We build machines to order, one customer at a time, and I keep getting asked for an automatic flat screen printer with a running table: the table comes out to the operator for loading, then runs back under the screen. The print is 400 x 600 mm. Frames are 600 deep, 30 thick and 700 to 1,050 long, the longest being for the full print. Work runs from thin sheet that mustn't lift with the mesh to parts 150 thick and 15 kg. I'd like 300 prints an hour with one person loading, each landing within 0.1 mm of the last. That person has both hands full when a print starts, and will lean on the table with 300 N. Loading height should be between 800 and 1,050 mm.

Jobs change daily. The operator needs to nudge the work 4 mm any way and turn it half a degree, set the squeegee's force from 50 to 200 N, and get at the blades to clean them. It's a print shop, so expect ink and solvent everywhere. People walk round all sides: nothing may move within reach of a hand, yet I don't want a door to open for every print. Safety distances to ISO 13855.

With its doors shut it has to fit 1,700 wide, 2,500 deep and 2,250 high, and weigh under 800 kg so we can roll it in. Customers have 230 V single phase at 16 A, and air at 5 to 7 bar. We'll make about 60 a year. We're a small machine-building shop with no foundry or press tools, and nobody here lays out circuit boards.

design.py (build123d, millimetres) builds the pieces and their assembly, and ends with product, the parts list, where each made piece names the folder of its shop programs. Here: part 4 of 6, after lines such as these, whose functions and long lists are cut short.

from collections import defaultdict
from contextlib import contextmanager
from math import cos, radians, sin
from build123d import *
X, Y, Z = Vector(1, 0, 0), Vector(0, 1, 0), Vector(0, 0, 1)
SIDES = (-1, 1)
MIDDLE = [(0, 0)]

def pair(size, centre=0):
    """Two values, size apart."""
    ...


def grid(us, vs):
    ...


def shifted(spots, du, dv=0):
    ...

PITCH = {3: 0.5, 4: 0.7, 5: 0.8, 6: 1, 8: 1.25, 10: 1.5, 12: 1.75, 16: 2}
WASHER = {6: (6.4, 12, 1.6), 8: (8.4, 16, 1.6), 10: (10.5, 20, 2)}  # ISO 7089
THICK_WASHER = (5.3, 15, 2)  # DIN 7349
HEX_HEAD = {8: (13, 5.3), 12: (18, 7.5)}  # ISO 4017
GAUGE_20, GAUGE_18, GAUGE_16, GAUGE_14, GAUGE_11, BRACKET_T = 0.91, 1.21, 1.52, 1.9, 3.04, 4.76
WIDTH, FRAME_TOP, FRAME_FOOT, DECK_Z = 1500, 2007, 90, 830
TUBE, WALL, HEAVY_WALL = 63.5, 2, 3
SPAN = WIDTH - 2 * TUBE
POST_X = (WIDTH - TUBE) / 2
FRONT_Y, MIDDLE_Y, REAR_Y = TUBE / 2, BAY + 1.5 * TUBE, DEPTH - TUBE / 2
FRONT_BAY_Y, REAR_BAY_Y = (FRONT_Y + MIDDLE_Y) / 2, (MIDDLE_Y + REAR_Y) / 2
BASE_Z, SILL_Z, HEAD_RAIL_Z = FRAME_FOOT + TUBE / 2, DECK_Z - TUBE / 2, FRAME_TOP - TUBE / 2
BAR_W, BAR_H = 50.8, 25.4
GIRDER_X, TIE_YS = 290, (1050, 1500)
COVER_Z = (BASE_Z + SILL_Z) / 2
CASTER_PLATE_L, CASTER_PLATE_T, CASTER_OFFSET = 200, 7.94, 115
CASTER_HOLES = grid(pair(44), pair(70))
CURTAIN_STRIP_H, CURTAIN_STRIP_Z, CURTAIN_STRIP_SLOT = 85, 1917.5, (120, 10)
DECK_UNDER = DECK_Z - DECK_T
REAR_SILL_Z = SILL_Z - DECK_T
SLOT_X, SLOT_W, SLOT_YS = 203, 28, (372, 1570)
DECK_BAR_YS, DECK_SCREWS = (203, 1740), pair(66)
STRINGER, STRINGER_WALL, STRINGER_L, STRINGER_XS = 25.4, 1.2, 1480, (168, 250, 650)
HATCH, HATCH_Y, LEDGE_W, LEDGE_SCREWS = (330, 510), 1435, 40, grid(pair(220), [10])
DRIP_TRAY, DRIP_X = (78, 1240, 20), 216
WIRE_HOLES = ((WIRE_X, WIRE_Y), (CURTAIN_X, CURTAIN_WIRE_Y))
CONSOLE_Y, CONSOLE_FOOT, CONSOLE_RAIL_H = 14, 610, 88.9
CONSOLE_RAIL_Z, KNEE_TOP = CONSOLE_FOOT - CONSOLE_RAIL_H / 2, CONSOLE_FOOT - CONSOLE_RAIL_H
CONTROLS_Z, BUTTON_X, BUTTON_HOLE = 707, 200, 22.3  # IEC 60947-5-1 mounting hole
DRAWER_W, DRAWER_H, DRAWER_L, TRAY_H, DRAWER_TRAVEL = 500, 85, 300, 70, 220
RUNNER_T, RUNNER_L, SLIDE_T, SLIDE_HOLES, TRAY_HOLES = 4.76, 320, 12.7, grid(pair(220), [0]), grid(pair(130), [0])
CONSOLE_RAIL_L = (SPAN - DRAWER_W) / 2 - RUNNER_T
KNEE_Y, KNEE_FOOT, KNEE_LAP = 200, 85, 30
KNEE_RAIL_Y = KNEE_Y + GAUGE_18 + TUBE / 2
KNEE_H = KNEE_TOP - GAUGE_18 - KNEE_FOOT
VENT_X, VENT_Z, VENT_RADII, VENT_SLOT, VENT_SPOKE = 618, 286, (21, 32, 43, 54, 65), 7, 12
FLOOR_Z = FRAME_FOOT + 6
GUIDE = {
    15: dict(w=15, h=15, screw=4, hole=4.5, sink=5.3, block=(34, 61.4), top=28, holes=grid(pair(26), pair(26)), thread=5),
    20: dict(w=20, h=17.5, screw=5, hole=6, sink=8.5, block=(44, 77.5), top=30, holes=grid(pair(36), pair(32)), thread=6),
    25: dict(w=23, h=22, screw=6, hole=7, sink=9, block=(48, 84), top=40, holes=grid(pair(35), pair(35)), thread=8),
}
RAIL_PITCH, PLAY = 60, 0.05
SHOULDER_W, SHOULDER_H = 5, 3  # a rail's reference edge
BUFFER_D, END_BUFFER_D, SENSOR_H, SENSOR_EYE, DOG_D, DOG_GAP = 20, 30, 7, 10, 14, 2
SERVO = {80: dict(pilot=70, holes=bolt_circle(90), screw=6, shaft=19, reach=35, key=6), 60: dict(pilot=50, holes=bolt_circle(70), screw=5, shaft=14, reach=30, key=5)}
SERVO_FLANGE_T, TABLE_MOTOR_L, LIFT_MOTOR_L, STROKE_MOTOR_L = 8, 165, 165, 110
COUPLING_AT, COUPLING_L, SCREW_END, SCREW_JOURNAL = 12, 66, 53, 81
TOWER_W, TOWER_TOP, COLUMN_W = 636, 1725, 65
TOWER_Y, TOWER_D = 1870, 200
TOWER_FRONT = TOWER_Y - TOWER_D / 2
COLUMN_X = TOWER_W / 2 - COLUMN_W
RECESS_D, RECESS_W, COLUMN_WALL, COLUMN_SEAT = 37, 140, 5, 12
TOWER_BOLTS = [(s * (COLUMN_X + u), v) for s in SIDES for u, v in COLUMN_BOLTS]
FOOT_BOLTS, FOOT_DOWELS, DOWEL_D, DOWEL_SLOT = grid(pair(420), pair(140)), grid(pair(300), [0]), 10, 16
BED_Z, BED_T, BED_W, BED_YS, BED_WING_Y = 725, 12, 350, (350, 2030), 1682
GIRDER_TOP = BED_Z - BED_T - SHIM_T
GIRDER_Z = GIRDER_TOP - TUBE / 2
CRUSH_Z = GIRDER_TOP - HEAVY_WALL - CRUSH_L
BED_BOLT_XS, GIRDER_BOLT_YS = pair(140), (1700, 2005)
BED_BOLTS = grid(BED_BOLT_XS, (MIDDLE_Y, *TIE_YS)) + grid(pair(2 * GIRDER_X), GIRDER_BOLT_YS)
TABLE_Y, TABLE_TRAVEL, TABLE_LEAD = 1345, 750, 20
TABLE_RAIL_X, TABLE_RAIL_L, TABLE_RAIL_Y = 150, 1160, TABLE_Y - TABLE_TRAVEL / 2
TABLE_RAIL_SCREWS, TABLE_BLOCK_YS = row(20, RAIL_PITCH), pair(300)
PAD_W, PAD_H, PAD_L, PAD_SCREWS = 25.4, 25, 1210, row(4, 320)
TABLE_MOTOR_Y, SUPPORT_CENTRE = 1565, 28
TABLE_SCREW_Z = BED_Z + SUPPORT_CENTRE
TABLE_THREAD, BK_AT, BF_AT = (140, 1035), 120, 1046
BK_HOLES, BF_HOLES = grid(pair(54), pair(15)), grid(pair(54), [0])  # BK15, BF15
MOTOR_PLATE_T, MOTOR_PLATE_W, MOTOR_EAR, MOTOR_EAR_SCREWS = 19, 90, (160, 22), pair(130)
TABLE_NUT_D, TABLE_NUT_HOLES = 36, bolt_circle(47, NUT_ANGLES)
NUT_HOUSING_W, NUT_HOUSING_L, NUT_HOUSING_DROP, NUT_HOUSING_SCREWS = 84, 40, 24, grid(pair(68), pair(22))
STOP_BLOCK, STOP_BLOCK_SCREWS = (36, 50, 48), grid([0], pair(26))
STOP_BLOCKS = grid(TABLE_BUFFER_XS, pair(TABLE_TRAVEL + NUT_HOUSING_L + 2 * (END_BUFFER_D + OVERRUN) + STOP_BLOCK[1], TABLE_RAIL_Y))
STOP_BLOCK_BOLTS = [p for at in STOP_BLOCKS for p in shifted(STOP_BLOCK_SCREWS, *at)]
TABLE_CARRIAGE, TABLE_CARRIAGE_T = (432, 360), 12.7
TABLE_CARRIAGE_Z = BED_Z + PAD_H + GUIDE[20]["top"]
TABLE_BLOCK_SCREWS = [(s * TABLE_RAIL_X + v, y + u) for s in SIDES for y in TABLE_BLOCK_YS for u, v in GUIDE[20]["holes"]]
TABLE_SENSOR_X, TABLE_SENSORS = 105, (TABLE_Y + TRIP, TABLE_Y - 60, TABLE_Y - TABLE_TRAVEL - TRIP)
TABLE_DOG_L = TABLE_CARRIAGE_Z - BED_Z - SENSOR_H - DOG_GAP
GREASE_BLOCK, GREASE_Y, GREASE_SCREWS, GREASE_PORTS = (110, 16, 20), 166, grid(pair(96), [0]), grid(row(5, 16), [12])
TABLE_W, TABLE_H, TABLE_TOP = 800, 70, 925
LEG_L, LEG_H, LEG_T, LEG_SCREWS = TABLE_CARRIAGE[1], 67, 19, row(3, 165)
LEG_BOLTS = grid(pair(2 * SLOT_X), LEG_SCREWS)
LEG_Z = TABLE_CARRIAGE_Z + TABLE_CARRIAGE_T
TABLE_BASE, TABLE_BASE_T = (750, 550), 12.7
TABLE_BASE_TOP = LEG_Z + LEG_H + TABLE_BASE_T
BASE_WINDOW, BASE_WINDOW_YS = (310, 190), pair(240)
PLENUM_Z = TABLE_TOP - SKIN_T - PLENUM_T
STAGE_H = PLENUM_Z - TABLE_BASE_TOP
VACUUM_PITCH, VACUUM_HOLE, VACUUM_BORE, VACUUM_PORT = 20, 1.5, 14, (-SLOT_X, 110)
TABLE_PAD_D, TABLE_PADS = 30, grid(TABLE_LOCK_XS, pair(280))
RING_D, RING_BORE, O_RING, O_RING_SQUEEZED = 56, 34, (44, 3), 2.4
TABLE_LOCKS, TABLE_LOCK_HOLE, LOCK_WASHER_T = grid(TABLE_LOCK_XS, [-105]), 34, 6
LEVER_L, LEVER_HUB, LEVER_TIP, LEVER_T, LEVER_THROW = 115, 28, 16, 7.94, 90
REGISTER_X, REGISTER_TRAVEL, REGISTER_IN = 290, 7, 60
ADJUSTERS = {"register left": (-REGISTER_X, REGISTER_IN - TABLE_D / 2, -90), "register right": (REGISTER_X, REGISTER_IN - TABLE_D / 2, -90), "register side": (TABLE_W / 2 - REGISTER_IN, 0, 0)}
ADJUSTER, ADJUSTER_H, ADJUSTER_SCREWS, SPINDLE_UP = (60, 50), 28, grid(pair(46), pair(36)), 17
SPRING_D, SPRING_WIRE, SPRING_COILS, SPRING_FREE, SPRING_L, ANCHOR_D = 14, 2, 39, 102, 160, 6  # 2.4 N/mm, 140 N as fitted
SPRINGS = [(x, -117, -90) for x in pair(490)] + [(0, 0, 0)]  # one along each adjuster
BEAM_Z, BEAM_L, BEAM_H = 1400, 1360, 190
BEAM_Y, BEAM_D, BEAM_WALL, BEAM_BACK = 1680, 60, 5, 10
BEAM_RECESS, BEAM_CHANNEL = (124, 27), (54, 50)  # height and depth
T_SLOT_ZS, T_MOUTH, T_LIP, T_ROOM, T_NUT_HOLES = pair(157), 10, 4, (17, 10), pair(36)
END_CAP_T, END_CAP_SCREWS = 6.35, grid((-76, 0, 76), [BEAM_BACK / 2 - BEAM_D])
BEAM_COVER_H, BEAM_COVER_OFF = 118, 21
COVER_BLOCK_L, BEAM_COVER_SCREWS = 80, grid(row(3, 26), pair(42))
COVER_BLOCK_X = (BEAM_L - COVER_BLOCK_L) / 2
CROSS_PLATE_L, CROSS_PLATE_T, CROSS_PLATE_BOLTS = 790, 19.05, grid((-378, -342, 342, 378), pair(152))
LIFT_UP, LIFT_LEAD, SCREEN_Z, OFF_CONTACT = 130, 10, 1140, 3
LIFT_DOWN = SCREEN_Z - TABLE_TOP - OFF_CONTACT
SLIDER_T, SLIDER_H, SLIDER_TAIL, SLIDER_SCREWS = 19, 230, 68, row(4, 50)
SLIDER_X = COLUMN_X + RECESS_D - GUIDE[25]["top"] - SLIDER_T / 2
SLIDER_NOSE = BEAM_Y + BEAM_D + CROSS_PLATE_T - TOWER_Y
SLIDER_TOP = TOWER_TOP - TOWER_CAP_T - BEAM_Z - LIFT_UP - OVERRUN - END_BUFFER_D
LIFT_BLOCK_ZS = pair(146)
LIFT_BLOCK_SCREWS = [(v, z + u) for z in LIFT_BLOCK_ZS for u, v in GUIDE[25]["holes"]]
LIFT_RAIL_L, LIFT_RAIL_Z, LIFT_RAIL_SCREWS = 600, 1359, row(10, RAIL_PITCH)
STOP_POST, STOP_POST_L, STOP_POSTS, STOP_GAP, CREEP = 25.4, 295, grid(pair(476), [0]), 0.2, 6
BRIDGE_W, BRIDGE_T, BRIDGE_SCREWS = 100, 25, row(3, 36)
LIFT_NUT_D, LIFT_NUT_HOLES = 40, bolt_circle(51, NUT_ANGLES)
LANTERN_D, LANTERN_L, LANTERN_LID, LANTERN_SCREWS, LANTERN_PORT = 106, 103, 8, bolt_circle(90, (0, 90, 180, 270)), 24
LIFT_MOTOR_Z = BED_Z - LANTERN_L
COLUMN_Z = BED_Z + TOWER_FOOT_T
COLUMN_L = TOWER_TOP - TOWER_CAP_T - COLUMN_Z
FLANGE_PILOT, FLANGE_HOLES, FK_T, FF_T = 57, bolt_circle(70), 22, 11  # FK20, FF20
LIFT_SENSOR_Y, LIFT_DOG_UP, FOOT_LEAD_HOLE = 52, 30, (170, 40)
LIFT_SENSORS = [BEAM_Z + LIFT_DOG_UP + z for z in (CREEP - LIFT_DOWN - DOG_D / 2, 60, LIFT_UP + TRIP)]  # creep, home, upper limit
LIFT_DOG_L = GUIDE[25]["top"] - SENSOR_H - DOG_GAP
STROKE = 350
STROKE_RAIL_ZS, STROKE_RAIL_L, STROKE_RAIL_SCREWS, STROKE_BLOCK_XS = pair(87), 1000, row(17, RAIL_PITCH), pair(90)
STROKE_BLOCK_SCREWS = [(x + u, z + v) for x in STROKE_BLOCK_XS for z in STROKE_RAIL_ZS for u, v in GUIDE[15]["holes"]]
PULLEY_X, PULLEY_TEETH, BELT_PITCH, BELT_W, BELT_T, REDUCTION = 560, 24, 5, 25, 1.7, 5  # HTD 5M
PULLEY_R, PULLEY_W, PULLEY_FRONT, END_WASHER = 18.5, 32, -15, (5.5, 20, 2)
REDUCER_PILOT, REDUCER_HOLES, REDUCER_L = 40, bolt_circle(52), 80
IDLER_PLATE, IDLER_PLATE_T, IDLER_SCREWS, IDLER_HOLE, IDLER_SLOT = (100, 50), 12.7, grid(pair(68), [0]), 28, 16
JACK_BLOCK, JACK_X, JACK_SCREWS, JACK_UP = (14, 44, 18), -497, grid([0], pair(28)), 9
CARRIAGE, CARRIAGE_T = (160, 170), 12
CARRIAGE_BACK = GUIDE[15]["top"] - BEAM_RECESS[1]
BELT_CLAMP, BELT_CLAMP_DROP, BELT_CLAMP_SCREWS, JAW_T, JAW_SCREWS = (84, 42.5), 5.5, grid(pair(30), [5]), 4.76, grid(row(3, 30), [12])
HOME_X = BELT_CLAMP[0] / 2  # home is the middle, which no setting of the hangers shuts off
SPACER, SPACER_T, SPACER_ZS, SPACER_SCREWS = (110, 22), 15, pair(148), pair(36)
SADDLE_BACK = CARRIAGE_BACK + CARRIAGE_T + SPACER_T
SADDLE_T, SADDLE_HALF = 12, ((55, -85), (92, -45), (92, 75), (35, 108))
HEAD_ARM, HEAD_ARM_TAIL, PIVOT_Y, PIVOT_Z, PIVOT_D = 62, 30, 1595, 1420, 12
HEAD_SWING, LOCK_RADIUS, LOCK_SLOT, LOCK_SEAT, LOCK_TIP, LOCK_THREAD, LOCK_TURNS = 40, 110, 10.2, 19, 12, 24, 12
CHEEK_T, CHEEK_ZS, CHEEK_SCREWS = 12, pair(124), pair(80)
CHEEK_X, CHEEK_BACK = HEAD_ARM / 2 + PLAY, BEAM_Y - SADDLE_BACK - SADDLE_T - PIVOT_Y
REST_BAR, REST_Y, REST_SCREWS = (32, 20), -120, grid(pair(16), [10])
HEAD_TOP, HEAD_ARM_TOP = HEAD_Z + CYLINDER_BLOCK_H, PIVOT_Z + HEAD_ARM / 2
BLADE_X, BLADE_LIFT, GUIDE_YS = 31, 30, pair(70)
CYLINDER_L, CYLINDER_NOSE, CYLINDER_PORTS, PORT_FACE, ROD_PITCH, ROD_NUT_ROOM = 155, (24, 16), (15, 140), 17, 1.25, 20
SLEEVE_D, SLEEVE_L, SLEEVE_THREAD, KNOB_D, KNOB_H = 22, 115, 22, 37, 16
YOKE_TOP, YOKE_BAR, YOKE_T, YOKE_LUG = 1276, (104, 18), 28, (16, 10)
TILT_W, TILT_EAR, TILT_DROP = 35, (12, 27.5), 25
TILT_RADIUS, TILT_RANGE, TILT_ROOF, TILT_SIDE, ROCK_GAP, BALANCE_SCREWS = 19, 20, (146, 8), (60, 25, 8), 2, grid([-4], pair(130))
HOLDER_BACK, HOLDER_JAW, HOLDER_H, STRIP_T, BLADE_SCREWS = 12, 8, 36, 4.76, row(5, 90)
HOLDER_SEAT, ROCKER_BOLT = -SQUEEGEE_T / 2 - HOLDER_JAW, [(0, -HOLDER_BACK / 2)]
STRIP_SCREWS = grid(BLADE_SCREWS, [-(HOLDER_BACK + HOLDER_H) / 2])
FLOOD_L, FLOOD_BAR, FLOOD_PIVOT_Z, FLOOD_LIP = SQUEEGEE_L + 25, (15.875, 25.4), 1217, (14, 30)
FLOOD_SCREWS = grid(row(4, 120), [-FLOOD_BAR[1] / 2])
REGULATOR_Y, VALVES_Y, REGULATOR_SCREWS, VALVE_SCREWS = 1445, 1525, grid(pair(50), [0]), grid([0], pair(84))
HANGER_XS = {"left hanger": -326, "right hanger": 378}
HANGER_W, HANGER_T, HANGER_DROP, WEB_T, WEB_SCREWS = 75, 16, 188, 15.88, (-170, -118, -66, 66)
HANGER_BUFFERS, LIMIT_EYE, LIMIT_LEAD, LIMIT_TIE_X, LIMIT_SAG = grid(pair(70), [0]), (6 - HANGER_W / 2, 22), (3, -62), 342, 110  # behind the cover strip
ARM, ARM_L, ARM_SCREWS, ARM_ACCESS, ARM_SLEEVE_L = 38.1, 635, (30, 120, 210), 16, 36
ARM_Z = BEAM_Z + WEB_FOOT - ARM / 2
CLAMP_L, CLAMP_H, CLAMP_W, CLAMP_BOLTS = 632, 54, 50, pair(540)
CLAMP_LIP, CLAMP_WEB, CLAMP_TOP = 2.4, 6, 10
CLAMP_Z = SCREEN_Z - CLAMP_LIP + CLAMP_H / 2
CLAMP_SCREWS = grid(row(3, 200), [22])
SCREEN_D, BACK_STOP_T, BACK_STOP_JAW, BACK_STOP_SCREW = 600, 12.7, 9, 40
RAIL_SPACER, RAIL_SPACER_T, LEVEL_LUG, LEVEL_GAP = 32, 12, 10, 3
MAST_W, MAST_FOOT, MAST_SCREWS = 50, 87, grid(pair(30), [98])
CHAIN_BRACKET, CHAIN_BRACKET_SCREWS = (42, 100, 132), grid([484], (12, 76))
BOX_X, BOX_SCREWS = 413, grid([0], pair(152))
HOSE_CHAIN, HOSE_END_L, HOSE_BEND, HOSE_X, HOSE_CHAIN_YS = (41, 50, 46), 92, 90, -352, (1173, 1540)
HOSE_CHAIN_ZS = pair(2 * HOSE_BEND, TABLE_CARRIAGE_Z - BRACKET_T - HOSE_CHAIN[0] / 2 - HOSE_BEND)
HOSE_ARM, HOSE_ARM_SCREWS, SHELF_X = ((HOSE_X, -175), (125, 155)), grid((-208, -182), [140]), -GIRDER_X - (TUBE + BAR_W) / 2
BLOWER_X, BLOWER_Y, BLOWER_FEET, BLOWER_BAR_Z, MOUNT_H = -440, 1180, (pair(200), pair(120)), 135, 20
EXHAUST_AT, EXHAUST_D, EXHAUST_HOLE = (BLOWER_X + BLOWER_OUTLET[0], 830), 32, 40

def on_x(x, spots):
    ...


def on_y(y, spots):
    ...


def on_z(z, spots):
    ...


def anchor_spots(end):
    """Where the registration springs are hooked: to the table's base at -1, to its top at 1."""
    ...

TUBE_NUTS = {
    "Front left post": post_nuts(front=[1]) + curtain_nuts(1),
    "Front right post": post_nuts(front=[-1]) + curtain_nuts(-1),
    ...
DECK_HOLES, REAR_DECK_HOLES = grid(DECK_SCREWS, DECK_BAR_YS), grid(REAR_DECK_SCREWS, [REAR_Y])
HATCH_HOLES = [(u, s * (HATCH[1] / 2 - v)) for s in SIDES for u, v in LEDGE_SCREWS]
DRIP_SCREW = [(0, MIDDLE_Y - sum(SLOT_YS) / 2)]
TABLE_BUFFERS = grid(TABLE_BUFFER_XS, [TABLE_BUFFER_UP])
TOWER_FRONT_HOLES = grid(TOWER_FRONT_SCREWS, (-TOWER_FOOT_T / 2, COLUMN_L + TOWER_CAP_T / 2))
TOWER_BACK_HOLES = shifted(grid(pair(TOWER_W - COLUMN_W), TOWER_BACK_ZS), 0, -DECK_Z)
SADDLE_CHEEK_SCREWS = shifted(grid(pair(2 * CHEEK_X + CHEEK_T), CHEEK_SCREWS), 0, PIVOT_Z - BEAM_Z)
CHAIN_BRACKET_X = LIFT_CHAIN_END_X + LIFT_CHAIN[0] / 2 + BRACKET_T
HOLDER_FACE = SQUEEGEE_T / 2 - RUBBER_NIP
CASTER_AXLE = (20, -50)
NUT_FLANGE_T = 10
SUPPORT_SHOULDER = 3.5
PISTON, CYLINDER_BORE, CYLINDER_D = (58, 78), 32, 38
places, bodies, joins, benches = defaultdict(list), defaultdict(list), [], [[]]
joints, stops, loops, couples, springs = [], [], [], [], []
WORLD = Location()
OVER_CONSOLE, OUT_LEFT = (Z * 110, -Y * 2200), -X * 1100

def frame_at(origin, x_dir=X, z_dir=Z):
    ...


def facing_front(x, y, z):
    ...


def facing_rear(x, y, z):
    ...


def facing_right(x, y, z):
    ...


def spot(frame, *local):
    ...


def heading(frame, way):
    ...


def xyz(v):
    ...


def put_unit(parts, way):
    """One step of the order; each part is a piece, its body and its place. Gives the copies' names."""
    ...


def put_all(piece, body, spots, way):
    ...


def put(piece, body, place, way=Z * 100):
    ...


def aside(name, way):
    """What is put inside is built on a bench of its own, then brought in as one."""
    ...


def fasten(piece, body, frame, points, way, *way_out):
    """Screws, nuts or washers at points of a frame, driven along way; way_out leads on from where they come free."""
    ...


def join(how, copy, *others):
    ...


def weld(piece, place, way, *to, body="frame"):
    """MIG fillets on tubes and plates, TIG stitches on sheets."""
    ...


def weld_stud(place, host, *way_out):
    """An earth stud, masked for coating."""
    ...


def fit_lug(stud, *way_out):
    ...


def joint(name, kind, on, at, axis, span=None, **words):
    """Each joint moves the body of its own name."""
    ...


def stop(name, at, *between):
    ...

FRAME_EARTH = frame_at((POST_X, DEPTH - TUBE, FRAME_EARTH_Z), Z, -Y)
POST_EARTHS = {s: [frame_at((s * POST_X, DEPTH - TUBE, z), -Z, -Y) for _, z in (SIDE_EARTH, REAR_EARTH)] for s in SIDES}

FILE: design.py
def weld_frame():
    posts, bases, sills, heads = {}, {}, {}, {}
    for s, hand in zip(SIDES, ("left", "right")):
        side, along, lengthwise = Pos(s * POST_X, 0, 0), Rot(0, 0, -90 * s), Rot(0, 0, 90)
        posts[s] = [put(f"Front {hand} post", "frame", side * Pos(0, FRONT_Y, FRAME_FOOT)),
                    put("Middle post", "frame", side * Pos(0, MIDDLE_Y, FRAME_FOOT) * Rot(0, 0, 90 * s)),
                    put("Rear post", "frame", side * Pos(0, REAR_Y, FRAME_FOOT) * Rot(0, 0, 180 if s > 0 else 270))]
        for rails, z, short, long, turn in ((bases, BASE_Z, "Short rail", "Base rail", along), (sills, SILL_Z, "Wire sill" if s > 0 else "Short rail", "Sill", along), (heads, HEAD_RAIL_Z, "Short head rail", "Head rail", lengthwise)):
            rails[s] = [weld(short, side * Pos(0, FRONT_BAY_Y, z) * turn, X * s * 100, *posts[s][:2]), weld(long, side * Pos(0, REAR_BAY_Y, z) * turn, X * s * 100, *posts[s][1:])]

    def both(members, k):
        return [members[s][k] for s in SIDES]

    knee_posts = [weld("Knee post", Pos(s * POST_X, KNEE_RAIL_Y, COVER_Z) * Rot(0, 90, 0), X * s * 100, bases[s][0], sills[s][0]) for s in SIDES]
    for y, k in ((FRONT_Y, 0), (REAR_Y, 2)):
        weld("Head rail", Pos(0, y, HEAD_RAIL_Z), Z * 100, *both(posts, k))
    weld("Cross rail", Pos(0, MIDDLE_Y, HEAD_RAIL_Z), Z * 100, *both(posts, 1))
    weld("Cross rail", Pos(0, REAR_BAY_Y, HEAD_RAIL_Z), Z * 100, *both(heads, 1))
    knee_base = weld("Cross rail", Pos(0, KNEE_RAIL_Y, BASE_Z), -Z * 80, *both(bases, 0))
    knee_rail = weld("Cross rail", Pos(0, KNEE_RAIL_Y, KNEE_TOP - TUBE / 2), Y * 100, *knee_posts)
    floor_rails = [weld("Cross rail", Pos(0, MIDDLE_Y, BASE_Z), -Z * 80, *both(posts, 1)), weld("Rear base rail", Pos(0, REAR_Y, BASE_Z), Y * 100, *both(posts, 2))]
    bearers = [weld("Bearer", Pos(0, MIDDLE_Y, GIRDER_Z), Y * 100, *both(posts, 1)), weld("Cross rail", Pos(0, REAR_Y, GIRDER_Z), Y * 100, *both(posts, 2))]
    uprights = {s: [weld(piece, frame_at((s * GIRDER_X, y, (BASE_Z + GIRDER_Z) / 2), Z, -X), Y * 100, low, high) for y, low, high in zip((MIDDLE_Y, REAR_Y), floor_rails, bearers)]
                for s, piece in zip(SIDES, ("Upright", "Panel upright"))}
    girders = [weld("Girder", Pos(s * GIRDER_X, REAR_BAY_Y, GIRDER_Z) * Rot(0, 0, 90), Z * 200, *bearers) for s in SIDES]
    ties = [weld("Tie", Pos(0, y, GIRDER_Z), Z * 200, *girders) for y in TIE_YS]
    for (x, y), tube in zip(BED_BOLTS, [bearers[0], *ties] * 2 + [girder for girder in girders for _ in GIRDER_BOLT_YS]):
        weld("Crush sleeve", Pos(x, y, CRUSH_Z), [-Z * 70, -Y * 80, OUT_LEFT], tube)
    weld("Chain shelf", Pos(SHELF_X, REAR_BAY_Y, HOSE_CHAIN_ZS[0] - (HOSE_CHAIN[0] + BAR_H) / 2) * Rot(0, 0, 90), [-X * 50, Y * 1600], *uprights[-1])
    weld("Rear sill", Pos(0, REAR_Y, REAR_SILL_Z), Y * 100, *both(posts, 2))
    for k, y in enumerate(DECK_BAR_YS):
        weld("Deck bar", Pos(0, y, DECK_UNDER - BAR_H / 2), Z * 100, *both(sills, k))
    front_bar = weld("Front bar", Pos(0, CONSOLE_Y + GAUGE_16 + BAR_W / 2, DECK_UNDER - BAR_H / 2), -Y * 100, *both(posts, 0))
    for v in BLOWER_FEET[1]:
        weld("Blower bar", Pos(0, BLOWER_Y + v, BLOWER_BAR_Z), Z * 100, *both(bases, 1))
    console_rails = [weld("Console rail", Pos(s * (SPAN - CONSOLE_RAIL_L) / 2, FRONT_Y, CONSOLE_RAIL_Z), -Y * 100, posts[s][0]) for s in SIDES]
    for s, stub in zip(SIDES, console_rails):
        weld("Runner", facing_right(s * (DRAWER_W + RUNNER_T) / 2 - RUNNER_T / 2, 0, CONSOLE_RAIL_Z), -Y * 400, stub, knee_rail)
    corner_frames = []
    for s in SIDES:
        for y, turn, k in ((FRONT_Y, 0, 0), (REAR_Y, 180, -1)):
            corner = Pos(s * POST_X, y, FRAME_FOOT - CASTER_PLATE_T) * Rot(0, 0, turn)
            corner_frames.append((corner, s))
            with aside(f"corner {len(corner_frames)}", -Z * 60):
                plate = put("Caster plate", "frame", corner)
                weld("Weld nut M16", corner * Pos(0, 0, CASTER_PLATE_T), Z * 30, plate)
            join("weld", plate, posts[s][k], bases[s][k])
    weld("Front floor", Pos(0, (KNEE_RAIL_Y + MIDDLE_Y) / 2, FLOOR_Z), -Z * 60, knee_base, floor_rails[0], *both(bases, 0))
    weld("Rear floor", Pos(0, REAR_BAY_Y, FLOOR_Z), -Z * 60, *floor_rails, *both(bases, 1))
    knee_roof = weld("Knee roof", Pos(0, (KNEE_Y + GAUGE_18 + KNEE_LAP) / 2, KNEE_TOP - GAUGE_18), -Y * 300, *console_rails)
    weld("Knee panel", facing_front(0, KNEE_Y + GAUGE_18, VENT_Z), -Y * 300, knee_rail, knee_base, knee_roof)
    for s in SIDES:
        weld("Knee cheek", frame_at((s * SPAN / 2, (KNEE_Y + KNEE_LAP) / 2, KNEE_FOOT + KNEE_H / 2), Y, X * -s), -Y * 300, posts[s][0], bases[s][0])
    weld("Console panel", facing_front(0, CONSOLE_Y + GAUGE_16, CONTROLS_Z), -Y * 100, front_bar, *console_rails, *both(posts, 0))
    weld("Curtain strip", facing_front(0, TUBE + GAUGE_18, CURTAIN_STRIP_Z), Y * 100, "Head rail-3")  # the front one
    studs = [(1, FRAME_EARTH)] + [(s, stud) for s in SIDES for stud in POST_EARTHS[s]]
    for s, stud in studs:
        weld_stud(stud, posts[s][2], X * s * 100)
    # The frame is powder coated here
    for piece, patterns in TUBE_NUTS.items():
        way_out = {"Panel upright": (X * 250, -Y * 100, X * 300), "Blower bar": (Z * 50, OUT_LEFT), "Chain shelf": [OUT_LEFT]}.get(piece, ())
        for k, place in enumerate(places[piece], 1):
            for points, way, m in patterns:
                join("crimp", f"{piece}-{k}", *fasten(f"Rivet nut M{m}", "frame", place, points, way, *way_out))
    for s, stud in studs:
        fit_lug(stud, X * s * 100)
    for at, s in grid(WIRE_HOLES, SIDES):
        join("snap", put("Grommet", "frame", frame_at((*at, SILL_Z + s * TUBE / 2), X, Z * s), [Z * s * 30, X * 100]), sills[1][0])
    join("snap", put("Hose grommet", "frame", frame_at((*EXHAUST_AT, FLOOR_Z), X, -Z), -Z * 30), "Rear floor-1")
    # The casters hang clear once the feet are down; their swivels and wheels have no joints
    for corner, s in corner_frames:
        with aside(f"foot {len(places['Foot']) + 1}", -Z * 80):
            put("Foot", "frame", Pos(corner.position.X, corner.position.Y, 0))
            put("Nut M16", "frame", corner * Rot(180, 0, 0))
        caster = Pos(spot(corner, 0, CASTER_OFFSET, 0)) * Rot(0, 0, 90 + 90 * s)
        put_unit([("Caster fork", "frame", caster), ("Caster wheel", "frame", caster * facing_front(CASTER_AXLE[0], 0, CASTER_AXLE[1]))], X * s * 150)
        fasten("Cap screw M6x10", "frame", caster, on_z(-4, CASTER_HOLES), Z)


def fit_servo(axis, on, frame, size, way, screw, *screws_out):
    motor, rotor = put_unit([(f"{axis} motor", on, frame), (f"{axis} rotor", f"{axis.lower()} rotor", frame)], way)
    fasten(screw, on, frame, on_z(-SERVO_FLANGE_T, SERVO[size]["holes"]), Z, *screws_out)
    joint(f"{axis.lower()} rotor", "hinge", on, frame.position, heading(frame, Z))
    return rotor


def fit_ball_screw(axis, frame, nut_at, fixed_at, lock_nut, lock_at, ratio):
    """The screw with its nut, fixed support unit, lock nut and coupling."""
    slide, spin, along = axis.lower(), f"{axis.lower()} rotor", heading(frame, Z)
    screw, nut = put_unit([(f"{axis} screw", spin, frame), (f"{axis} nut", slide, nut_at)], along * 300)
    put_unit([(f"{axis} fixed support", "frame", fixed_at), (f"{axis} thrust rings", spin, fixed_at)], along * -150)
    put(lock_nut, spin, frame * Pos(0, 0, lock_at), along * -80)
    put(f"{axis} key", spin, frame, heading(frame, X) * 10)
    couples.append({"follows": spin, "drive": slide, "ratio": ratio, "between": [screw, nut], "unit": True})
    return join("clamp", put(f"{axis} coupling", spin, frame * Pos(0, 0, COUPLING_AT), along * -60), screw)


def fit_sensors(body, frames):
    put_all("Sensor", body, frames, heading(frames[0], Z) * 30)
    fasten("Cap screw M3x10", body, WORLD, [spot(f, -SENSOR_EYE, 0, SENSOR_H / 2) for f in frames], heading(frames[0], -Z))


TABLE = Pos(0, TABLE_Y, 0)
TABLE_DRIVE = facing_front(0, TABLE_MOTOR_Y, TABLE_SCREW_Z)
HOSE_ELBOW = TABLE * frame_at((*VACUUM_PORT, TABLE_CARRIAGE_Z), -X, -Z)
GREASE = TABLE * Pos(0, GREASE_Y, LEG_Z)


def fit_table_drive():
    # The shims are peeled until the bed lies flat within 0.05; the first rail is set to a straightedge, and the second rail and the screw are clocked from it
    put_all("Shim", "frame", [Pos(p) for p in on_z(GIRDER_TOP, BED_BOLTS)], [Z * 20, Y * 1600])
    put("Bed", "frame", Pos(0, 0, BED_Z - BED_T), Y * 1800)
    fasten("Cap screw M10x100", "frame", WORLD, on_z(BED_Z, BED_BOLTS), -Z, *OVER_CONSOLE)
    fasten("Washer M10", "frame", WORLD, on_z(CRUSH_Z, BED_BOLTS), Z, -Y * 80, OUT_LEFT)
    fasten("Nut M10", "frame", WORLD, on_z(CRUSH_Z - WASHER[10][2], BED_BOLTS), Z, -Y * 80, OUT_LEFT)
    join("press", "Bed-1", *put_all("Dowel", "frame", [Pos(x, TOWER_Y + y, BED_Z - 12) for x, y in FOOT_DOWELS], Z * 30))
    for s in SIDES:
        pad = Pos(s * TABLE_RAIL_X, TABLE_RAIL_Y, BED_Z) * Rot(0, 0, 90)
        put("Rail pad", "frame", pad, Z * 200)
        fasten("Cap screw M6x25", "frame", pad, on_z(-BED_T, grid(PAD_SCREWS, [0])), Z, -Z * 70, OUT_LEFT)
        put("Table rail", "frame", pad * Pos(0, 0, PAD_H), Z * 200)
        fasten("Cap screw M5x16", "frame", pad, on_z(PAD_H + GUIDE[20]["h"] - GUIDE[20]["sink"], grid(TABLE_RAIL_SCREWS, [0])), -Z, *OVER_CONSOLE)
        for y in reversed(TABLE_BLOCK_YS):
            put("Table block", "table", pad * Pos(TABLE_Y - TABLE_RAIL_Y + y, 0, PAD_H), -Y * (TABLE_Y + y - 320))
    fit_sensors("frame", [Pos(TABLE_SENSOR_X, y, BED_Z) for y in TABLE_SENSORS])
    nut_face = facing_rear(0, TABLE_Y - NUT_HOUSING_L / 2, TABLE_SCREW_Z)
    with aside("table screw", Z * 200):
        put("Nut housing", "table", facing_front(0, TABLE_Y + NUT_HOUSING_L / 2, TABLE_SCREW_Z))
        coupling = fit_ball_screw("Table", TABLE_DRIVE, nut_face, TABLE_DRIVE * Pos(0, 0, BK_AT), "Lock nut M15", BK_AT - 30, -360 / TABLE_LEAD)
        floating = TABLE_DRIVE * Pos(0, 0, BF_AT)
        # The floating bearing is a push fit behind a circlip
        join("press", put_unit([("Table floating support", "frame", floating), ("Table floating ring", "table rotor", floating)], -Y * 60)[1], "Table screw-1")
        fasten("Cap screw M6x20", "table", nut_face, on_z(-NUT_FLANGE_T, TABLE_NUT_HOLES), Z)
        for z, way in ((0, Z), (NUT_HOUSING_L, -Z)):
            fasten("End buffer", "table", nut_face, on_z(z, TABLE_BUFFERS), way)
    fasten("Cap screw M6x40", "frame", TABLE_DRIVE, on_y(SUPPORT_SHOULDER, shifted(BK_HOLES, 0, BK_AT) + shifted(BF_HOLES, 0, BF_AT)), -Y)
    put_all("Stop block", "frame", [Pos(p) for p in on_z(BED_Z, STOP_BLOCKS)], Z * 200)
    fasten("Cap screw M8x50", "frame", WORLD, on_z(BED_Z + STOP_BLOCK[2] - 9, STOP_BLOCK_BOLTS), -Z)
    put("Motor plate", "frame", TABLE_DRIVE, [Y * 24, Z * 200])
    fasten("Cap screw M8x35", "frame", TABLE_DRIVE, on_y(MOTOR_EAR[1] - SUPPORT_CENTRE, grid(MOTOR_EAR_SCREWS, [MOTOR_PLATE_T / 2])), -Y)
    # With its brake the motor reaches under the deck bar, so it comes up through the bed's window
    rotor = fit_servo("Table", "frame", TABLE_DRIVE, 80, [Y * 36, -Z * 280, OUT_LEFT], "Cap screw M6x20", Y * 155, -Z * 280, OUT_LEFT)
    join("clamp", coupling, rotor)
    carriage = TABLE * Pos(0, 0, TABLE_CARRIAGE_Z)
    with aside("table carriage", Z * 200):
        put("Table carriage", "table", carriage)
        put("Table dog", "table", carriage * Pos(TABLE_SENSOR_X, 0, -TABLE_DOG_L), -Z * 30)
        fasten("Cap screw M6x25", "table", carriage, [(TABLE_SENSOR_X, 0, TABLE_CARRIAGE_T)], -Z)
        put("Hose elbow", "table", HOSE_ELBOW, -Z * 30)
        put("Hose arm", "table", carriage * Pos(0, 0, -BRACKET_T), -Z * 40)
        fasten("Cap screw M5x16", "table", carriage, on_z(-BRACKET_T, HOSE_ARM_SCREWS), Z)
        put("Grease block", "table", GREASE, Z * 30)
        fasten("Cap screw M4x30", "table", GREASE, on_z(GREASE_BLOCK[2], GREASE_SCREWS), -Z)
    fasten("Thick washer", "table", carriage, on_z(TABLE_CARRIAGE_T, TABLE_BLOCK_SCREWS), -Z, *OVER_CONSOLE)
    fasten("Cap screw M5x20", "table", carriage, on_z(TABLE_CARRIAGE_T + THICK_WASHER[2], TABLE_BLOCK_SCREWS), -Z, *OVER_CONSOLE)
    fasten("Cap screw M6x25", "table", carriage, on_z(TABLE_CARRIAGE_T, NUT_HOUSING_SCREWS), -Z, *OVER_CONSOLE)
    joint("table", "slide", "frame", carriage.position, -Y, [0, TABLE_TRAVEL])


def fit_deck():
    with aside("deck", [Z * 60, -Y * 2200]):
        deck = put("Deck", "frame", Pos(0, 0, DECK_UNDER))
        for x in [s * x for s in SIDES for x in STRINGER_XS]:
            weld("Stringer", Pos(x, sum(DECK_BAR_YS) / 2, DECK_UNDER - STRINGER / 2) * Rot(0, 0, 90), -Z * 50, deck)
        for s in SIDES:
            weld("Hatch ledge", frame_at((0, HATCH_Y - s * HATCH[1] / 2, DECK_UNDER - BRACKET_T), X * s), -Z * 50, deck)
        put("Hatch", "frame", Pos(0, HATCH_Y, DECK_UNDER))
        fasten("Button screw M4x8", "frame", Pos(0, HATCH_Y, 0), on_z(DECK_Z, HATCH_HOLES), -Z)
    put("Rear deck", "frame", Pos(0, 0, DECK_UNDER), [Z * 20, Y * 400])
    fasten("Button screw M4x12", "frame", WORLD, on_z(DECK_Z, DECK_HOLES + REAR_DECK_HOLES), -Z)


TOWER = Pos(0, TOWER_Y, 0)
LIFT_DRIVE = TOWER * Pos(0, 0, LIFT_MOTOR_Z) * Rot(0, 0, 90)


def fit_tower():
    cap_z = COLUMN_Z + COLUMN_L
    nut_face, fixed, floating = TOWER * Pos(0, 0, BEAM_Z - BRIDGE_T / 2), TOWER * Pos(0, 0, COLUMN_Z), TOWER * frame_at((0, 0, cap_z), X, -Z)
    seats = {s: frame_at((s * (COLUMN_X + RECESS_D), TOWER_Y, 0), Z, X * -s) for s in SIDES}
    with aside("tower", Z * 1500):
        put("Tower foot", "frame", TOWER * Pos(0, 0, BED_Z))
        put("Lantern", "frame", TOWER * Pos(0, 0, LIFT_MOTOR_Z), -Z * 50)
        fasten("Cap screw M6x30", "frame", TOWER, on_z(COLUMN_Z - 7, LANTERN_SCREWS), -Z)
        for s, hand in zip(SIDES, ("Left", "Right")):
            with aside(f"{hand.lower()} column", Z * 100):
                put(f"{hand} column", "frame", TOWER * frame_at((s * COLUMN_X, 0, COLUMN_Z), X * s))
                put("Lift rail", "frame", seats[s] * Pos(LIFT_RAIL_Z, 0, 0), X * -s * 80)
                fasten("Cap screw M6x25", "frame", seats[s], on_z(GUIDE[25]["h"] - GUIDE[25]["sink"], shifted(grid(LIFT_RAIL_SCREWS, [0]), LIFT_RAIL_Z)), -Z)
                if s > 0:
                    fit_sensors("frame", [seats[s] * Pos(z, LIFT_SENSOR_Y, 0) for z in LIFT_SENSORS])
        for k, at in enumerate(STOP_POSTS, 1):
            put("Stop post", "frame", TOWER * Pos(*at, COLUMN_Z), -Y * 150)
            with aside(f"stop screw {k}", [Z * 40, -Y * 150]):
                put("Hex screw M12x40", "frame", TOWER * Pos(*at, BEAM_Z - SLIDER_H / 2 - LIFT_DOWN - STOP_GAP - HEX_HEAD[12][1]))
                put("Nut M12", "frame", TOWER * Pos(*at, COLUMN_Z + STOP_POST_L), -Z * 40)
        fasten("Cap screw M8x35", "frame", TOWER, on_z(BED_Z + 9, TOWER_BOLTS + STOP_POSTS), Z)
        with aside("lift screw", Z * 1200):
            coupling = fit_ball_screw("Lift", LIFT_DRIVE, nut_face, fixed, "Lock nut M20", COLUMN_Z - LIFT_MOTOR_Z - 44, -360 / LIFT_LEAD)
        fasten("Cap screw M6x35", "frame", fixed, on_z(FK_T, FLANGE_HOLES), -Z)
        with aside("lift slide", Z * 500):
            put("Nut bridge", "lift", nut_face)
            for s in SIDES:
                inner, outer = s * (SLIDER_X - SLIDER_T / 2), s * (SLIDER_X + SLIDER_T / 2)
                level = TOWER * Pos(0, 0, BEAM_Z)
                put("Slider plate", "lift", facing_right(min(inner, outer), TOWER_Y, BEAM_Z), X * s * 50)
                fasten("Cap screw M8x35", "lift", level, on_x(outer, grid(BRIDGE_SCREWS, [0])), X * -s)
                put_all("Lift block", "lift", [seats[s] * Pos(BEAM_Z + z, 0, 0) for z in LIFT_BLOCK_ZS], X * s * 50)
                fasten("Cap screw M6x25", "lift", level, on_x(inner, LIFT_BLOCK_SCREWS), X * s)
                put("End buffer", "lift", level * Pos(s * SLIDER_X, 0, SLIDER_TOP))
            put("Lift dog", "lift", level * frame_at((outer + LIFT_DOG_L, LIFT_SENSOR_Y, LIFT_DOG_UP), Y, -X), X * 50)
            fasten("Cap screw M6x30", "lift", level, [(inner, LIFT_SENSOR_Y, LIFT_DOG_UP)], X)
        fasten("Cap screw M6x20", "lift", nut_face, on_z(-NUT_FLANGE_T, LIFT_NUT_HOLES), Z)
        with aside("tower cap", Z * 60):
            put("Tower cap", "frame", TOWER * Pos(0, 0, cap_z))
            ring = put_unit([("Lift floating support", "frame", floating), ("Lift floating ring", "lift rotor", floating)], -Z * 40)[1]
            fasten("Cap screw M6x25", "frame", floating, on_z(FF_T, FLANGE_HOLES), -Z)
        join("press", ring, "Lift screw-1")  # a push fit, shut in by the cap
        fasten("Cap screw M8x30", "frame", TOWER, on_z(TOWER_TOP - 9, TOWER_BOLTS), -Z)
        front, back = facing_rear(0, TOWER_FRONT - GAUGE_18, COLUMN_Z), facing_rear(0, TOWER_FRONT + TOWER_D, DECK_Z)
        put("Tower front", "frame", front, -Y * 60)
        fasten("Button screw M4x8", "frame", front, on_z(0, TOWER_FRONT_HOLES), Z)
        put("Tower back", "frame", back, Y * 60)
        fasten("Button screw M4x8", "frame", back, on_z(GAUGE_20, TOWER_BACK_HOLES), -Z)
    fasten("Cap screw M12x35", "frame", TOWER, on_z(BED_Z - BED_T, FOOT_BOLTS), Z, -Z * 80, Y * 400)
    join("clamp", coupling, fit_servo("Lift", "frame", LIFT_DRIVE, 80, [-Z * 150, OUT_LEFT], "Cap screw M6x20", -Z * 180, OUT_LEFT))
    cross = facing_front(0, TOWER_Y + SLIDER_NOSE, BEAM_Z)
    put("Cross plate", "lift", cross, -Y * 1800)
    fasten("Cap screw M8x30", "lift", cross, on_z(CROSS_PLATE_T - 9, grid(pair(2 * SLIDER_X), SLIDER_SCREWS)), -Z)
    # Past its lowest sensor the lift creeps with its torque limited; the stop screws end it with 0.4 left under the clamp rails
    joint("lift", "slide", "frame", nut_face.position, Z, [-LIFT_DOWN, LIFT_UP])


def fit_table():
    base, under = TABLE * Pos(0, 0, TABLE_BASE_TOP), -TABLE_BASE_T
    unlocked = {f"table lock {k}": LEVER_THROW for k in (1, 2)}
    with aside("table", [Z * 100, -Y * 1700]):
        put("Table base", "table", base * Pos(0, 0, under))
        for s, piece in zip(SIDES, ("Vacuum leg", "Table leg")):
            put(piece, "table", facing_right(s * SLOT_X - LEG_T / 2, TABLE_Y, LEG_Z), -Z * 30)
        fasten("Cap screw M8x30", "table", base, on_z(0, LEG_BOLTS), -Z)
        put_all("Table pad", "table", [base * Pos(*p) for p in TABLE_PADS], Z * 50)
        fasten("Cap screw M6x30", "table", base, on_z(STAGE_H - 12, TABLE_PADS), -Z)
        join("glue", put("Vacuum ring", "table", base * Pos(*VACUUM_PORT)), "Table base-1")
        put("O ring", "table", base * Pos(*VACUUM_PORT, STAGE_H - O_RING_SQUEEZED / 2))
        fasten("Spring anchor", "table", base, on_z(0, anchor_spots(-1)), -Z)
        for name, (x, y, turn) in ADJUSTERS.items():
            at = base * Pos(x, y, 0) * Rot(0, 0, turn)
            housing = put("Adjuster housing", "table", at)
            fasten("Cap screw M5x30", "table", at, on_z(ADJUSTER_H - 8, ADJUSTER_SCREWS), -Z)
            nut = put("Adjuster nut", name, at * Pos(0, 0, PLAY))
            joint(name, "slide", "table", at.position, heading(at, X), [-REGISTER_TRAVEL, REGISTER_TRAVEL])
            for s in SIDES:
                stop(name, s * REGISTER_TRAVEL, nut, housing)
        with aside("table top", Z * 100):
            plenum = put("Plenum", "table top", TABLE * Pos(0, 0, PLENUM_Z))
            join("glue", put("Table skin", "table top", TABLE * frame_at((0, 0, TABLE_TOP), X, -Z)), plenum)
            fasten("Spring anchor", "table top", base, on_z(STAGE_H, anchor_spots(1)), Z)
        for x, y, turn in SPRINGS:
            at = base * Pos(x, y, STAGE_H / 2) * Rot(0, 0, turn) * facing_right(-SPRING_L / 2, 0, 0)
            spring = put("Register spring", "table", at, [-X * x if x else Y * BASE_WINDOW_YS[1], -Z * 120])
            springs.append({"copy": spring, "from": ["table", xyz(at.position)], "to": ["table top", xyz(spot(at, 0, 0, SPRING_L))]})
        for k, (name, (x, y, turn)) in enumerate(ADJUSTERS.items(), 1):
            at = base * Pos(x, y, 0) * Rot(0, 0, turn)
            axis, out = at * frame_at((0, 0, SPINDLE_UP), Z, X), heading(at, X)
            spindle = put("Adjuster spindle", f"{name} knob", axis, out * 130)
            put("E clip", f"{name} knob", axis * Pos(0, 0, -ADJUSTER[0] / 2 - 0.78), -Z * 60)
            joint(f"{name} knob", "hinge", "table", axis.position, out, [-360 * REGISTER_TRAVEL, 360 * REGISTER_TRAVEL], after=unlocked)
            couples.append({"follows": name, "drive": f"{name} knob", "ratio": -1 / 360, "between": [f"Adjuster nut-{k}", spindle]})
            peg = spot(at, 0, 0, STAGE_H + 4)
            if k == 1:
                joint("table top", "turn-slide", name, peg, X, {"slide": pair(4 * REGISTER_TRAVEL), "turn": [-1.4, 1.4]}, about=xyz(Z))
            else:
                loops.append({"between": ["table top", name], "type": "slot", "at": xyz(peg), "axis": xyz(Z), "along": xyz(heading(at, Y))})
        for s, name, (x, y) in zip(SIDES, unlocked, TABLE_LOCKS):
            washer, = fasten("Lock washer", "table top", base, [(x, y, under)], Z)
            head = base * frame_at((x, y, under - LOCK_WASHER_T), Y * s, -Z) * Rot(0, 0, -LEVER_THROW / 2)
            lock, lever = put("Table lock", name, head, -Z * 80), head * Pos(0, 0, 0.2)
            put("Lock lever", name, lever, -Z * 80)
            fasten("Set screw M4x8", name, lever, [(0, -HEX_HEAD[8][0] / 2 - 8, LEVER_T / 2)], Y, -Z * 80)
            joint(name, "screw", "table top", spot(base, x, y, under), -Z, [0, LOCK_TURNS * 360], pitch=PITCH[8], comes_out=True)
            stop(name, 0, lock, washer)
    join("glue", "Vacuum leg-1", "Table base-1", "Table carriage-1")  # flange sealant round the bore, which parts for service
    fasten("Cap screw M8x30", "table", TABLE, on_z(TABLE_CARRIAGE_Z, LEG_BOLTS), Z, Y * 40, -Z * 170, OUT_LEFT)
    for s in SIDES:
        tray, way_out = Pos(s * DRIP_X, sum(SLOT_YS) / 2, GIRDER_TOP), (X * s * 250, Y * 330, X * s * 500)
        put("Drip tray", "frame", tray, [Z * 2, *way_out])
        fasten("Cap screw M6x16", "frame", tray, on_z(GAUGE_18, DRIP_SCREW), -Z, Z * 20, *way_out)


BEAM = facing_front(0, BEAM_Y, BEAM_Z)
BEAM_REAR = facing_rear(0, BEAM_Y + BEAM_D, BEAM_Z)
STROKE_DRIVE = BEAM * Pos(PULLEY_X, 0, -BEAM_D - REDUCER_L)
HANGERS_OUT = {name: s * (COVER_BLOCK_X - COVER_BLOCK_L / 2 - WEB_T / 2) - x for s, (name, x) in zip(SIDES, HANGER_XS.items())}

def fit_stroke_drive():
    ledge, floor = -BEAM_RECESS[1], -BEAM_CHANNEL[1]
    put_all("Stroke rail", "lift", [BEAM * Pos(0, z, ledge) for z in STROKE_RAIL_ZS], -Y * 60)
    fasten("Cap screw M4x20", "lift", BEAM, on_z(ledge + GUIDE[15]["h"] - GUIDE[15]["sink"], grid(STROKE_RAIL_SCREWS, STROKE_RAIL_ZS)), -Z)
    for s, x in zip(SIDES, STROKE_BLOCK_XS):
        put_all("Stroke block", "stroke", [BEAM * Pos(x, z, ledge) for z in STROKE_RAIL_ZS], X * s * 720)
    fit_sensors("lift", [BEAM * Pos(HOME_X, 0, floor) * Rot(0, 0, 180)])
    gearbox = BEAM * Pos(PULLEY_X, 0, -BEAM_D)
    _, sun, output = put_unit([("Reducer", "lift", gearbox), ("Reducer input", "stroke rotor", gearbox), ("Reducer output", "drive pulley", gearbox)], Y * 60)
    fasten("Cap screw M5x20", "lift", gearbox, on_z(BEAM_BACK, REDUCER_HOLES), -Z)
    join("clamp", sun, fit_servo("Stroke", "lift", STROKE_DRIVE, 60, Y * 60, "Cap screw M5x16"))
    plate = BEAM_REAR * Pos(PULLEY_X, 0, 0)
    with aside("idler", Y * 80):
        put("Idler plate", "lift", plate)
        put("Idler axle", "lift", BEAM * Pos(-PULLEY_X, 0, -BEAM_D), -Y * 30)
        fasten("Cap screw M8x25", "lift", plate, on_z(IDLER_PLATE_T, MIDDLE), -Z)
    fasten("Washer M6", "lift", plate, on_z(IDLER_PLATE_T, IDLER_SCREWS), -Z)
    fasten("Cap screw M6x25", "lift", plate, on_z(IDLER_PLATE_T + WASHER[6][2], IDLER_SCREWS), -Z)
    jack = BEAM_REAR * Pos(-JACK_X, 0, 0)
    put("Jack block", "lift", jack, Y * 40)
    fasten("Cap screw M5x25", "lift", jack, on_z(JACK_BLOCK[2], JACK_SCREWS), -Z)
    drive_at, idler_at = BEAM * Pos(PULLEY_X, 0, PULLEY_FRONT), BEAM * Pos(-PULLEY_X, 0, PULLEY_FRONT)
    clamp, face = Pos(0, BEAM_Y - CARRIAGE_BACK, BEAM_Z), CARRIAGE_BACK + CARRIAGE_T
    # On the bench the belt's ends are laid in the open clamp; the loop goes onto the shafts with its pulleys, and is tensioned last
    with aside("belt", -Y * 80):
        belt = put("Belt", "lift", BEAM * Pos(0, 0, PULLEY_FRONT - PULLEY_W / 2))
        pulley = put("Drive pulley", "drive pulley", drive_at, [-X * 200, Y * 60])
        idler, _ = put_unit([("Idler pulley", "idler", idler_at), ("Idler bearing", "lift", idler_at)], [X * 200, Y * 60])
        grip = put("Belt clamp", "stroke", clamp, [-Z * 5, -Y * 60])
        put("Belt jaw", "stroke", clamp * Pos(0, 0, PULLEY_R + BELT_T))
        fasten("Cap screw M4x30", "stroke", clamp, on_z(-BELT_CLAMP_DROP, JAW_SCREWS), Z)
    for body, at in (("drive pulley", drive_at), ("lift", idler_at)):
        fasten("End washer", body, at, on_z(0, MIDDLE), -Z)
    fasten("Cap screw M5x25", "drive pulley", drive_at, on_z(END_WASHER[2], MIDDLE), -Z)
    fasten("Cap screw M5x12", "lift", idler_at, on_z(END_WASHER[2], MIDDLE), -Z)
    put("Carriage plate", "stroke", BEAM * Pos(0, 0, CARRIAGE_BACK), -Y * 80)
    fasten("Cap screw M4x12", "stroke", BEAM, on_z(face - 4.2, STROKE_BLOCK_SCREWS), -Z)
    fasten("Cap screw M5x16", "stroke", BEAM, on_z(face - 5.5, BELT_CLAMP_SCREWS), -Z)
    with aside("jack screw", X * 35):
        fasten("Cap screw M6x30", "lift", plate, [(-IDLER_PLATE[0] / 2 - 30, 0, JACK_UP)], X)
        put("Nut M6", "lift", jack * frame_at((-JACK_BLOCK[0] / 2, 0, JACK_UP), Y, -X), heading(jack, X) * 30)
    # The whole stroke needs the hangers out; with a smaller screen their own sensors and buffers end it sooner
    joint("stroke", "slide", "lift", BEAM.position, X, [-STROKE, STROKE], after=HANGERS_OUT)
    joint("drive pulley", "hinge", "lift", drive_at.position, -Y)
    joint("idler", "hinge", "lift", idler_at.position, -Y)
    couples.append({"follows": "drive pulley", "drive": "stroke", "ratio": -360 / (PULLEY_TEETH * BELT_PITCH), "between": [pulley, grip], "belt": belt})
    couples.append({"follows": "idler", "drive": "drive pulley", "between": [idler, pulley], "belt": belt})
    couples.append({"follows": "stroke rotor", "drive": "drive pulley", "ratio": REDUCTION, "between": [sun, output], "unit": True})


HANGER_CENTRES = {s: x - s * (WEB_T + HANGER_W) / 2 for s, x in zip(SIDES, HANGER_XS.values())}
LIMIT_SENSORS = {s: BEAM * frame_at((x + s * LIMIT_EYE[0], LIMIT_EYE[1], 0), X * -s, -Z) for s, x in HANGER_CENTRES.items()}


def fit_hanger(name, s):
    x, centre = HANGER_XS[name], HANGER_CENTRES[s]
    bolts = shifted(grid(T_NUT_HOLES, T_SLOT_ZS), centre)
    arm, inward = frame_at((x, BEAM_Y, ARM_Z), -Y), X * -s
    rail_x = x - s * (ARM / 2 + RAIL_SPACER_T)
    channel = frame_at((rail_x, TABLE_Y, CLAMP_Z), Y * -s, inward)
    front, rear = (frame_at((rail_x, TABLE_Y + v, ARM_Z), Y * s, X * s) for v in CLAMP_BOLTS)
    through = shifted(grid(CLAMP_BOLTS, [ARM_Z]), TABLE_Y)
    put_all("T nut", name, [BEAM * Pos(centre, z, -T_LIP) for z in T_SLOT_ZS], X * s * 500)
    with aside(name, -Y * 100):
        plate = put("Hanger plate", name, BEAM * frame_at((centre, 0, HANGER_T / 2), X * s, Z * s))
        buffer, _ = fasten("Buffer", name, BEAM, on_x(centre - s * HANGER_W / 2, shifted(HANGER_BUFFERS, 0, HANGER_T / 2)), X * s)
        fit_sensors(name, [LIMIT_SENSORS[s]])
        web = put("Hanger web", name, frame_at((x + WEB_T / 2, BEAM_Y, BEAM_Z), -Y, -X), X * s * 40)
        fasten("Cap screw M6x30", name, BEAM, on_x(x + s * WEB_T / 2, grid(WEB_SCREWS, [HANGER_T / 2])), inward)
        tube = put(f"{name.split()[0].capitalize()} screen arm", name, arm, -Z * 40)
        put_all("Cap screw M8x20", name, [arm * frame_at((u, 0, ARM / 2 - HEAVY_WALL), X, -Z) for u in ARM_SCREWS], -Z * 70)
        join("press", put("Tube plug", name, arm * frame_at((ARM_L, 0, 0), Y, X), -Y * 40), tube)  # held by its ribs, which aren't drawn
        put("Rail spacer", name, rear, inward * 50)
        put("Levelling block", name, front, inward * 80)
        with aside(f"{name} rail", inward * 60):
            put("Clamp rail", name, channel)
            # The knobs close on screen frames 17 to 40 thick; none is fitted, and they have no joints
            put_all("Clamp knob", name, [channel * frame_at(p, X, Y) for p in on_y(CLAMP_H / 2 + 6, CLAMP_SCREWS)], Z * 50)
            rider = channel * frame_at((BACK_STOP_T / 2 - s * (SCREEN_D + BACK_STOP_T) / 2, 0, 0), Z, -X)
            put("Back stop", name, rider, inward * 50)
            fasten("Thumb screw", name, rider, [(BACK_STOP_SCREW, CLAMP_H / 2 + 12, BACK_STOP_T / 2)], -Y)
        fasten("Button screw M8x70", name, WORLD, on_x(rail_x - s * CLAMP_WEB, through), X * s)
        sleeve_x = x - s * (ARM / 2 - HEAVY_WALL)
        put_all("Arm sleeve", name, [frame_at(p, Y, X * s) for p in on_x(sleeve_x, through)], X * s * 60)
        fasten("Washer M8", name, WORLD, on_x(sleeve_x + s * ARM_SLEEVE_L, through), inward)
        fasten("Lock nut M8", name, WORLD, on_x(sleeve_x + s * (ARM_SLEEVE_L + WASHER[8][2]), through), inward)
        fasten("Cap screw M6x16", name, front, [(0, ARM / 2 + 16, RAIL_SPACER_T + ARM / 2)], -Y)
    fasten("Washer M8", name, BEAM, on_z(HANGER_T, bolts), -Z)
    fasten("Cap screw M8x30", name, BEAM, on_z(HANGER_T + WASHER[8][2], bolts), -Z)
    inmost = s * ((CARRIAGE[0] + HANGER_W) / 2 + BUFFER_D) - centre
    joint(name, "slide", "lift", spot(BEAM, centre, 0, 0), X, sorted([inmost, HANGERS_OUT[name]]), holds_by=[plate, "Beam-1"])
    stop(name, inmost, buffer, "Carriage plate-1")  # with the carriage in the middle
    stop(name, HANGERS_OUT[name], web, f"Cover block-{SIDES.index(s) + 1}")


CHEEKS = {s: frame_at((s * CHEEK_X, PIVOT_Y, PIVOT_Z), Y * s, X * s) for s in SIDES}


def fit_beam():
    with aside("beam", [-Y * 230, X * 1500]):
        put("Beam", "lift", BEAM)
        fit_stroke_drive()
        for s, name in zip(SIDES, HANGER_XS):
            fit_hanger(name, s)
        for s in SIDES:
            put("Beam end cap", "lift", BEAM * frame_at((s * (BEAM_L + END_CAP_T) / 2 - END_CAP_T / 2, 0, 0), Y, X), X * s * 30)
            fasten("Button screw M4x16", "lift", BEAM, on_x(s * (BEAM_L / 2 + END_CAP_T), END_CAP_SCREWS), X * -s)
            put("Cover block", "lift", BEAM * Pos(s * COVER_BLOCK_X, 0, SHOULDER_H - BEAM_RECESS[1]), -Y * 80)
        fasten("Cap screw M6x50", "lift", BEAM, on_z(BEAM_COVER_OFF - 8, grid(pair(2 * COVER_BLOCK_X), STROKE_RAIL_ZS)), -Z)
        put("Beam cover", "lift", BEAM * Pos(0, 0, BEAM_COVER_OFF), X * 1400)
        for s in SIDES:
            fasten("Button screw M5x12", "lift", BEAM, on_z(BEAM_COVER_OFF + GAUGE_11, shifted(BEAM_COVER_SCREWS, s * COVER_BLOCK_X)), -Z)
        box = BEAM_REAR * Pos(-BOX_X, 0, 0)
        put("Sensor box", "lift", box, Y * 50)
        fasten("Cap screw M4x12", "lift", box, on_z(4, BOX_SCREWS), -Z)
        put("Chain bracket", "lift", BEAM_REAR * Pos(-CHAIN_BRACKET_X, 0, 0), Y * 200)
        fasten("Cap screw M5x12", "lift", BEAM, on_z(-BEAM_D - BRACKET_T, CHAIN_BRACKET_SCREWS), Z)
    fasten("Cap screw M8x30", "lift", BEAM_REAR, on_z(CROSS_PLATE_T, CROSS_PLATE_BOLTS), -Z)
    put_all("Saddle spacer", "stroke", [BEAM * Pos(0, z, SADDLE_BACK - SPACER_T) for z in SPACER_ZS], -Y * 100)
    with aside("saddle", -Y * 1800):
        put("Saddle", "stroke", BEAM * Pos(0, 0, SADDLE_BACK))
        for s, hand in zip(SIDES, ("Left", "Right")):
            put(f"{hand} cheek", "stroke", CHEEKS[s], -Y * 50)
        fasten("Cap screw M6x20", "stroke", BEAM, on_z(SADDLE_BACK + 6.5, SADDLE_CHEEK_SCREWS), Z)
        rest = Pos(0, PIVOT_Y + REST_Y, PIVOT_Z + CHEEK_ZS[0])
        put("Rest bar", "stroke", rest, -Y * 50)
        for s in SIDES:
            fasten("Cap screw M6x25", "stroke", rest, on_x(s * (CHEEK_X + CHEEK_T), REST_SCREWS), X * -s)
        # The rest screw levels the head, and is set so that the lock cones draw the arm down on it
        put("Hex screw M8x40", "stroke", rest * Pos(0, 0, -CHEEK_ZS[0] - HEAD_ARM / 2 - HEX_HEAD[8][1]), Z * 200)
        fasten("Nut M8", "stroke", rest, on_z(0, MIDDLE), Z)
        put("Chain mast", "stroke", facing_rear(0, BEAM_Y - SADDLE_BACK, BEAM_Z), Y * 50)
        fasten("Cap screw M5x12", "stroke", BEAM, on_z(SADDLE_BACK - BRACKET_T, MAST_SCREWS), Z)
    fasten("Cap screw M8x35", "stroke", BEAM, on_z(SADDLE_BACK + SADDLE_T - 3, grid(SPACER_SCREWS, SPACER_ZS)), -Z)


CYLINDERS = {s: TABLE * Pos(s * BLADE_X, 0, HEAD_TOP) for s in SIDES}
THROTTLES = {s: [CYLINDERS[s] * frame_at((0, PORT_FACE, z), way, Y) for z, way in zip(CYLINDER_PORTS, (X * s, Z))] for s in SIDES}
REGULATOR, VALVE_ISLAND = Pos(0, REGULATOR_Y, HEAD_ARM_TOP), Pos(0, VALVES_Y, HEAD_ARM_TOP)
SWITCH_UP = sum(PISTON) / 2


def fit_blade(name, s, pivot_z, tilt):
    top, axis = CYLINDERS[s], TABLE * Pos(s * BLADE_X, 0, 0)
    barrel, _ = put_unit([("Cylinder", "head", top), ("Piston rod", name, top)], Z * 220)
    join("clamp", put("Cylinder switch", "head", top * Pos(0, 0, SWITCH_UP), Z * 250), barrel)
    put_all("Throttle", "head", THROTTLES[s], Y * 20)
    # Sleeve and knob set the depth, 4 down to 28 up, the tilt screws the angle, the balance screws the level; drawn locked, without joints
    put("Stop sleeve", name, top * Pos(0, 0, CYLINDER_L), Z * 150)
    put("Depth knob", name, top * Pos(0, 0, CYLINDER_L + SLEEVE_L), Z * 30)
    put("Rod nut", name, axis * Pos(0, 0, YOKE_TOP), -Z * 40)
    with aside(f"{name} yoke", -Z * 200):
        bar = put(f"{name.capitalize()} yoke", name, facing_right(s * BLADE_X, TABLE_Y, YOKE_TOP))
        join("press", bar, *put_all("Guide rod", name, [axis * Pos(0, y, YOKE_TOP - YOKE_BAR[1]) for y in GUIDE_YS], Z * 30))
    pivot = axis * Pos(0, 0, pivot_z)
    back = pivot * Rot(0, -tilt, 0) * frame_at((0, 0, -TILT_DROP), X * -s)
    with aside(f"{name} blade", -Z * 80):
        if tilt:
            put("Squeegee holder", name, back)
            put("Squeegee", name, back * Pos(0, 0, -HOLDER_BACK), heading(back, X) * 30)
            put("Squeegee strip", name, back * facing_right(HOLDER_FACE, 0, 0), heading(back, X) * 30)
            fasten("Button screw M5x20", name, back, on_x(HOLDER_FACE + STRIP_T, STRIP_SCREWS), -X)
        else:
            put("Flood bar", name, back * Pos(HOLDER_SEAT + FLOOD_BAR[0] / 2, 0, 0))
            put("Flood blade", name, back * facing_right(HOLDER_SEAT + FLOOD_BAR[0], 0, 0), heading(back, X) * 30)
            fasten("Button screw M5x12", name, back, on_x(HOLDER_SEAT + FLOOD_BAR[0] + GAUGE_16, FLOOD_SCREWS), -X)
        put("Tilt block", name, back * facing_right(0, 0, 0), heading(back, Z) * 50)
        fasten("Cap screw M6x20", name, back, on_x(HOLDER_SEAT - TILT_SIDE[2], ROCKER_BOLT), X)
        fasten("Cap screw M5x12", name, back, on_z(12, BALANCE_SCREWS), -Z)
    # Tightened to 30 and 20 N m, the two screws hold the blade's angle against twice the stroke's rated force
    for m, screw, up in ((10, "Tilt screw", 0), (8, "Cap screw M8x30", TILT_RADIUS)):
        ear = pivot * facing_front(0, -TILT_EAR[0] / 2, up)
        put(f"Washer M{m}", name, ear, [-Y * 5, X * s * 60])
        put(screw, name, ear * Pos(0, 0, WASHER[m][2]), -Y * 40)
    joint(name, "slide", "head", top.position, Z, [0, BLADE_LIFT])
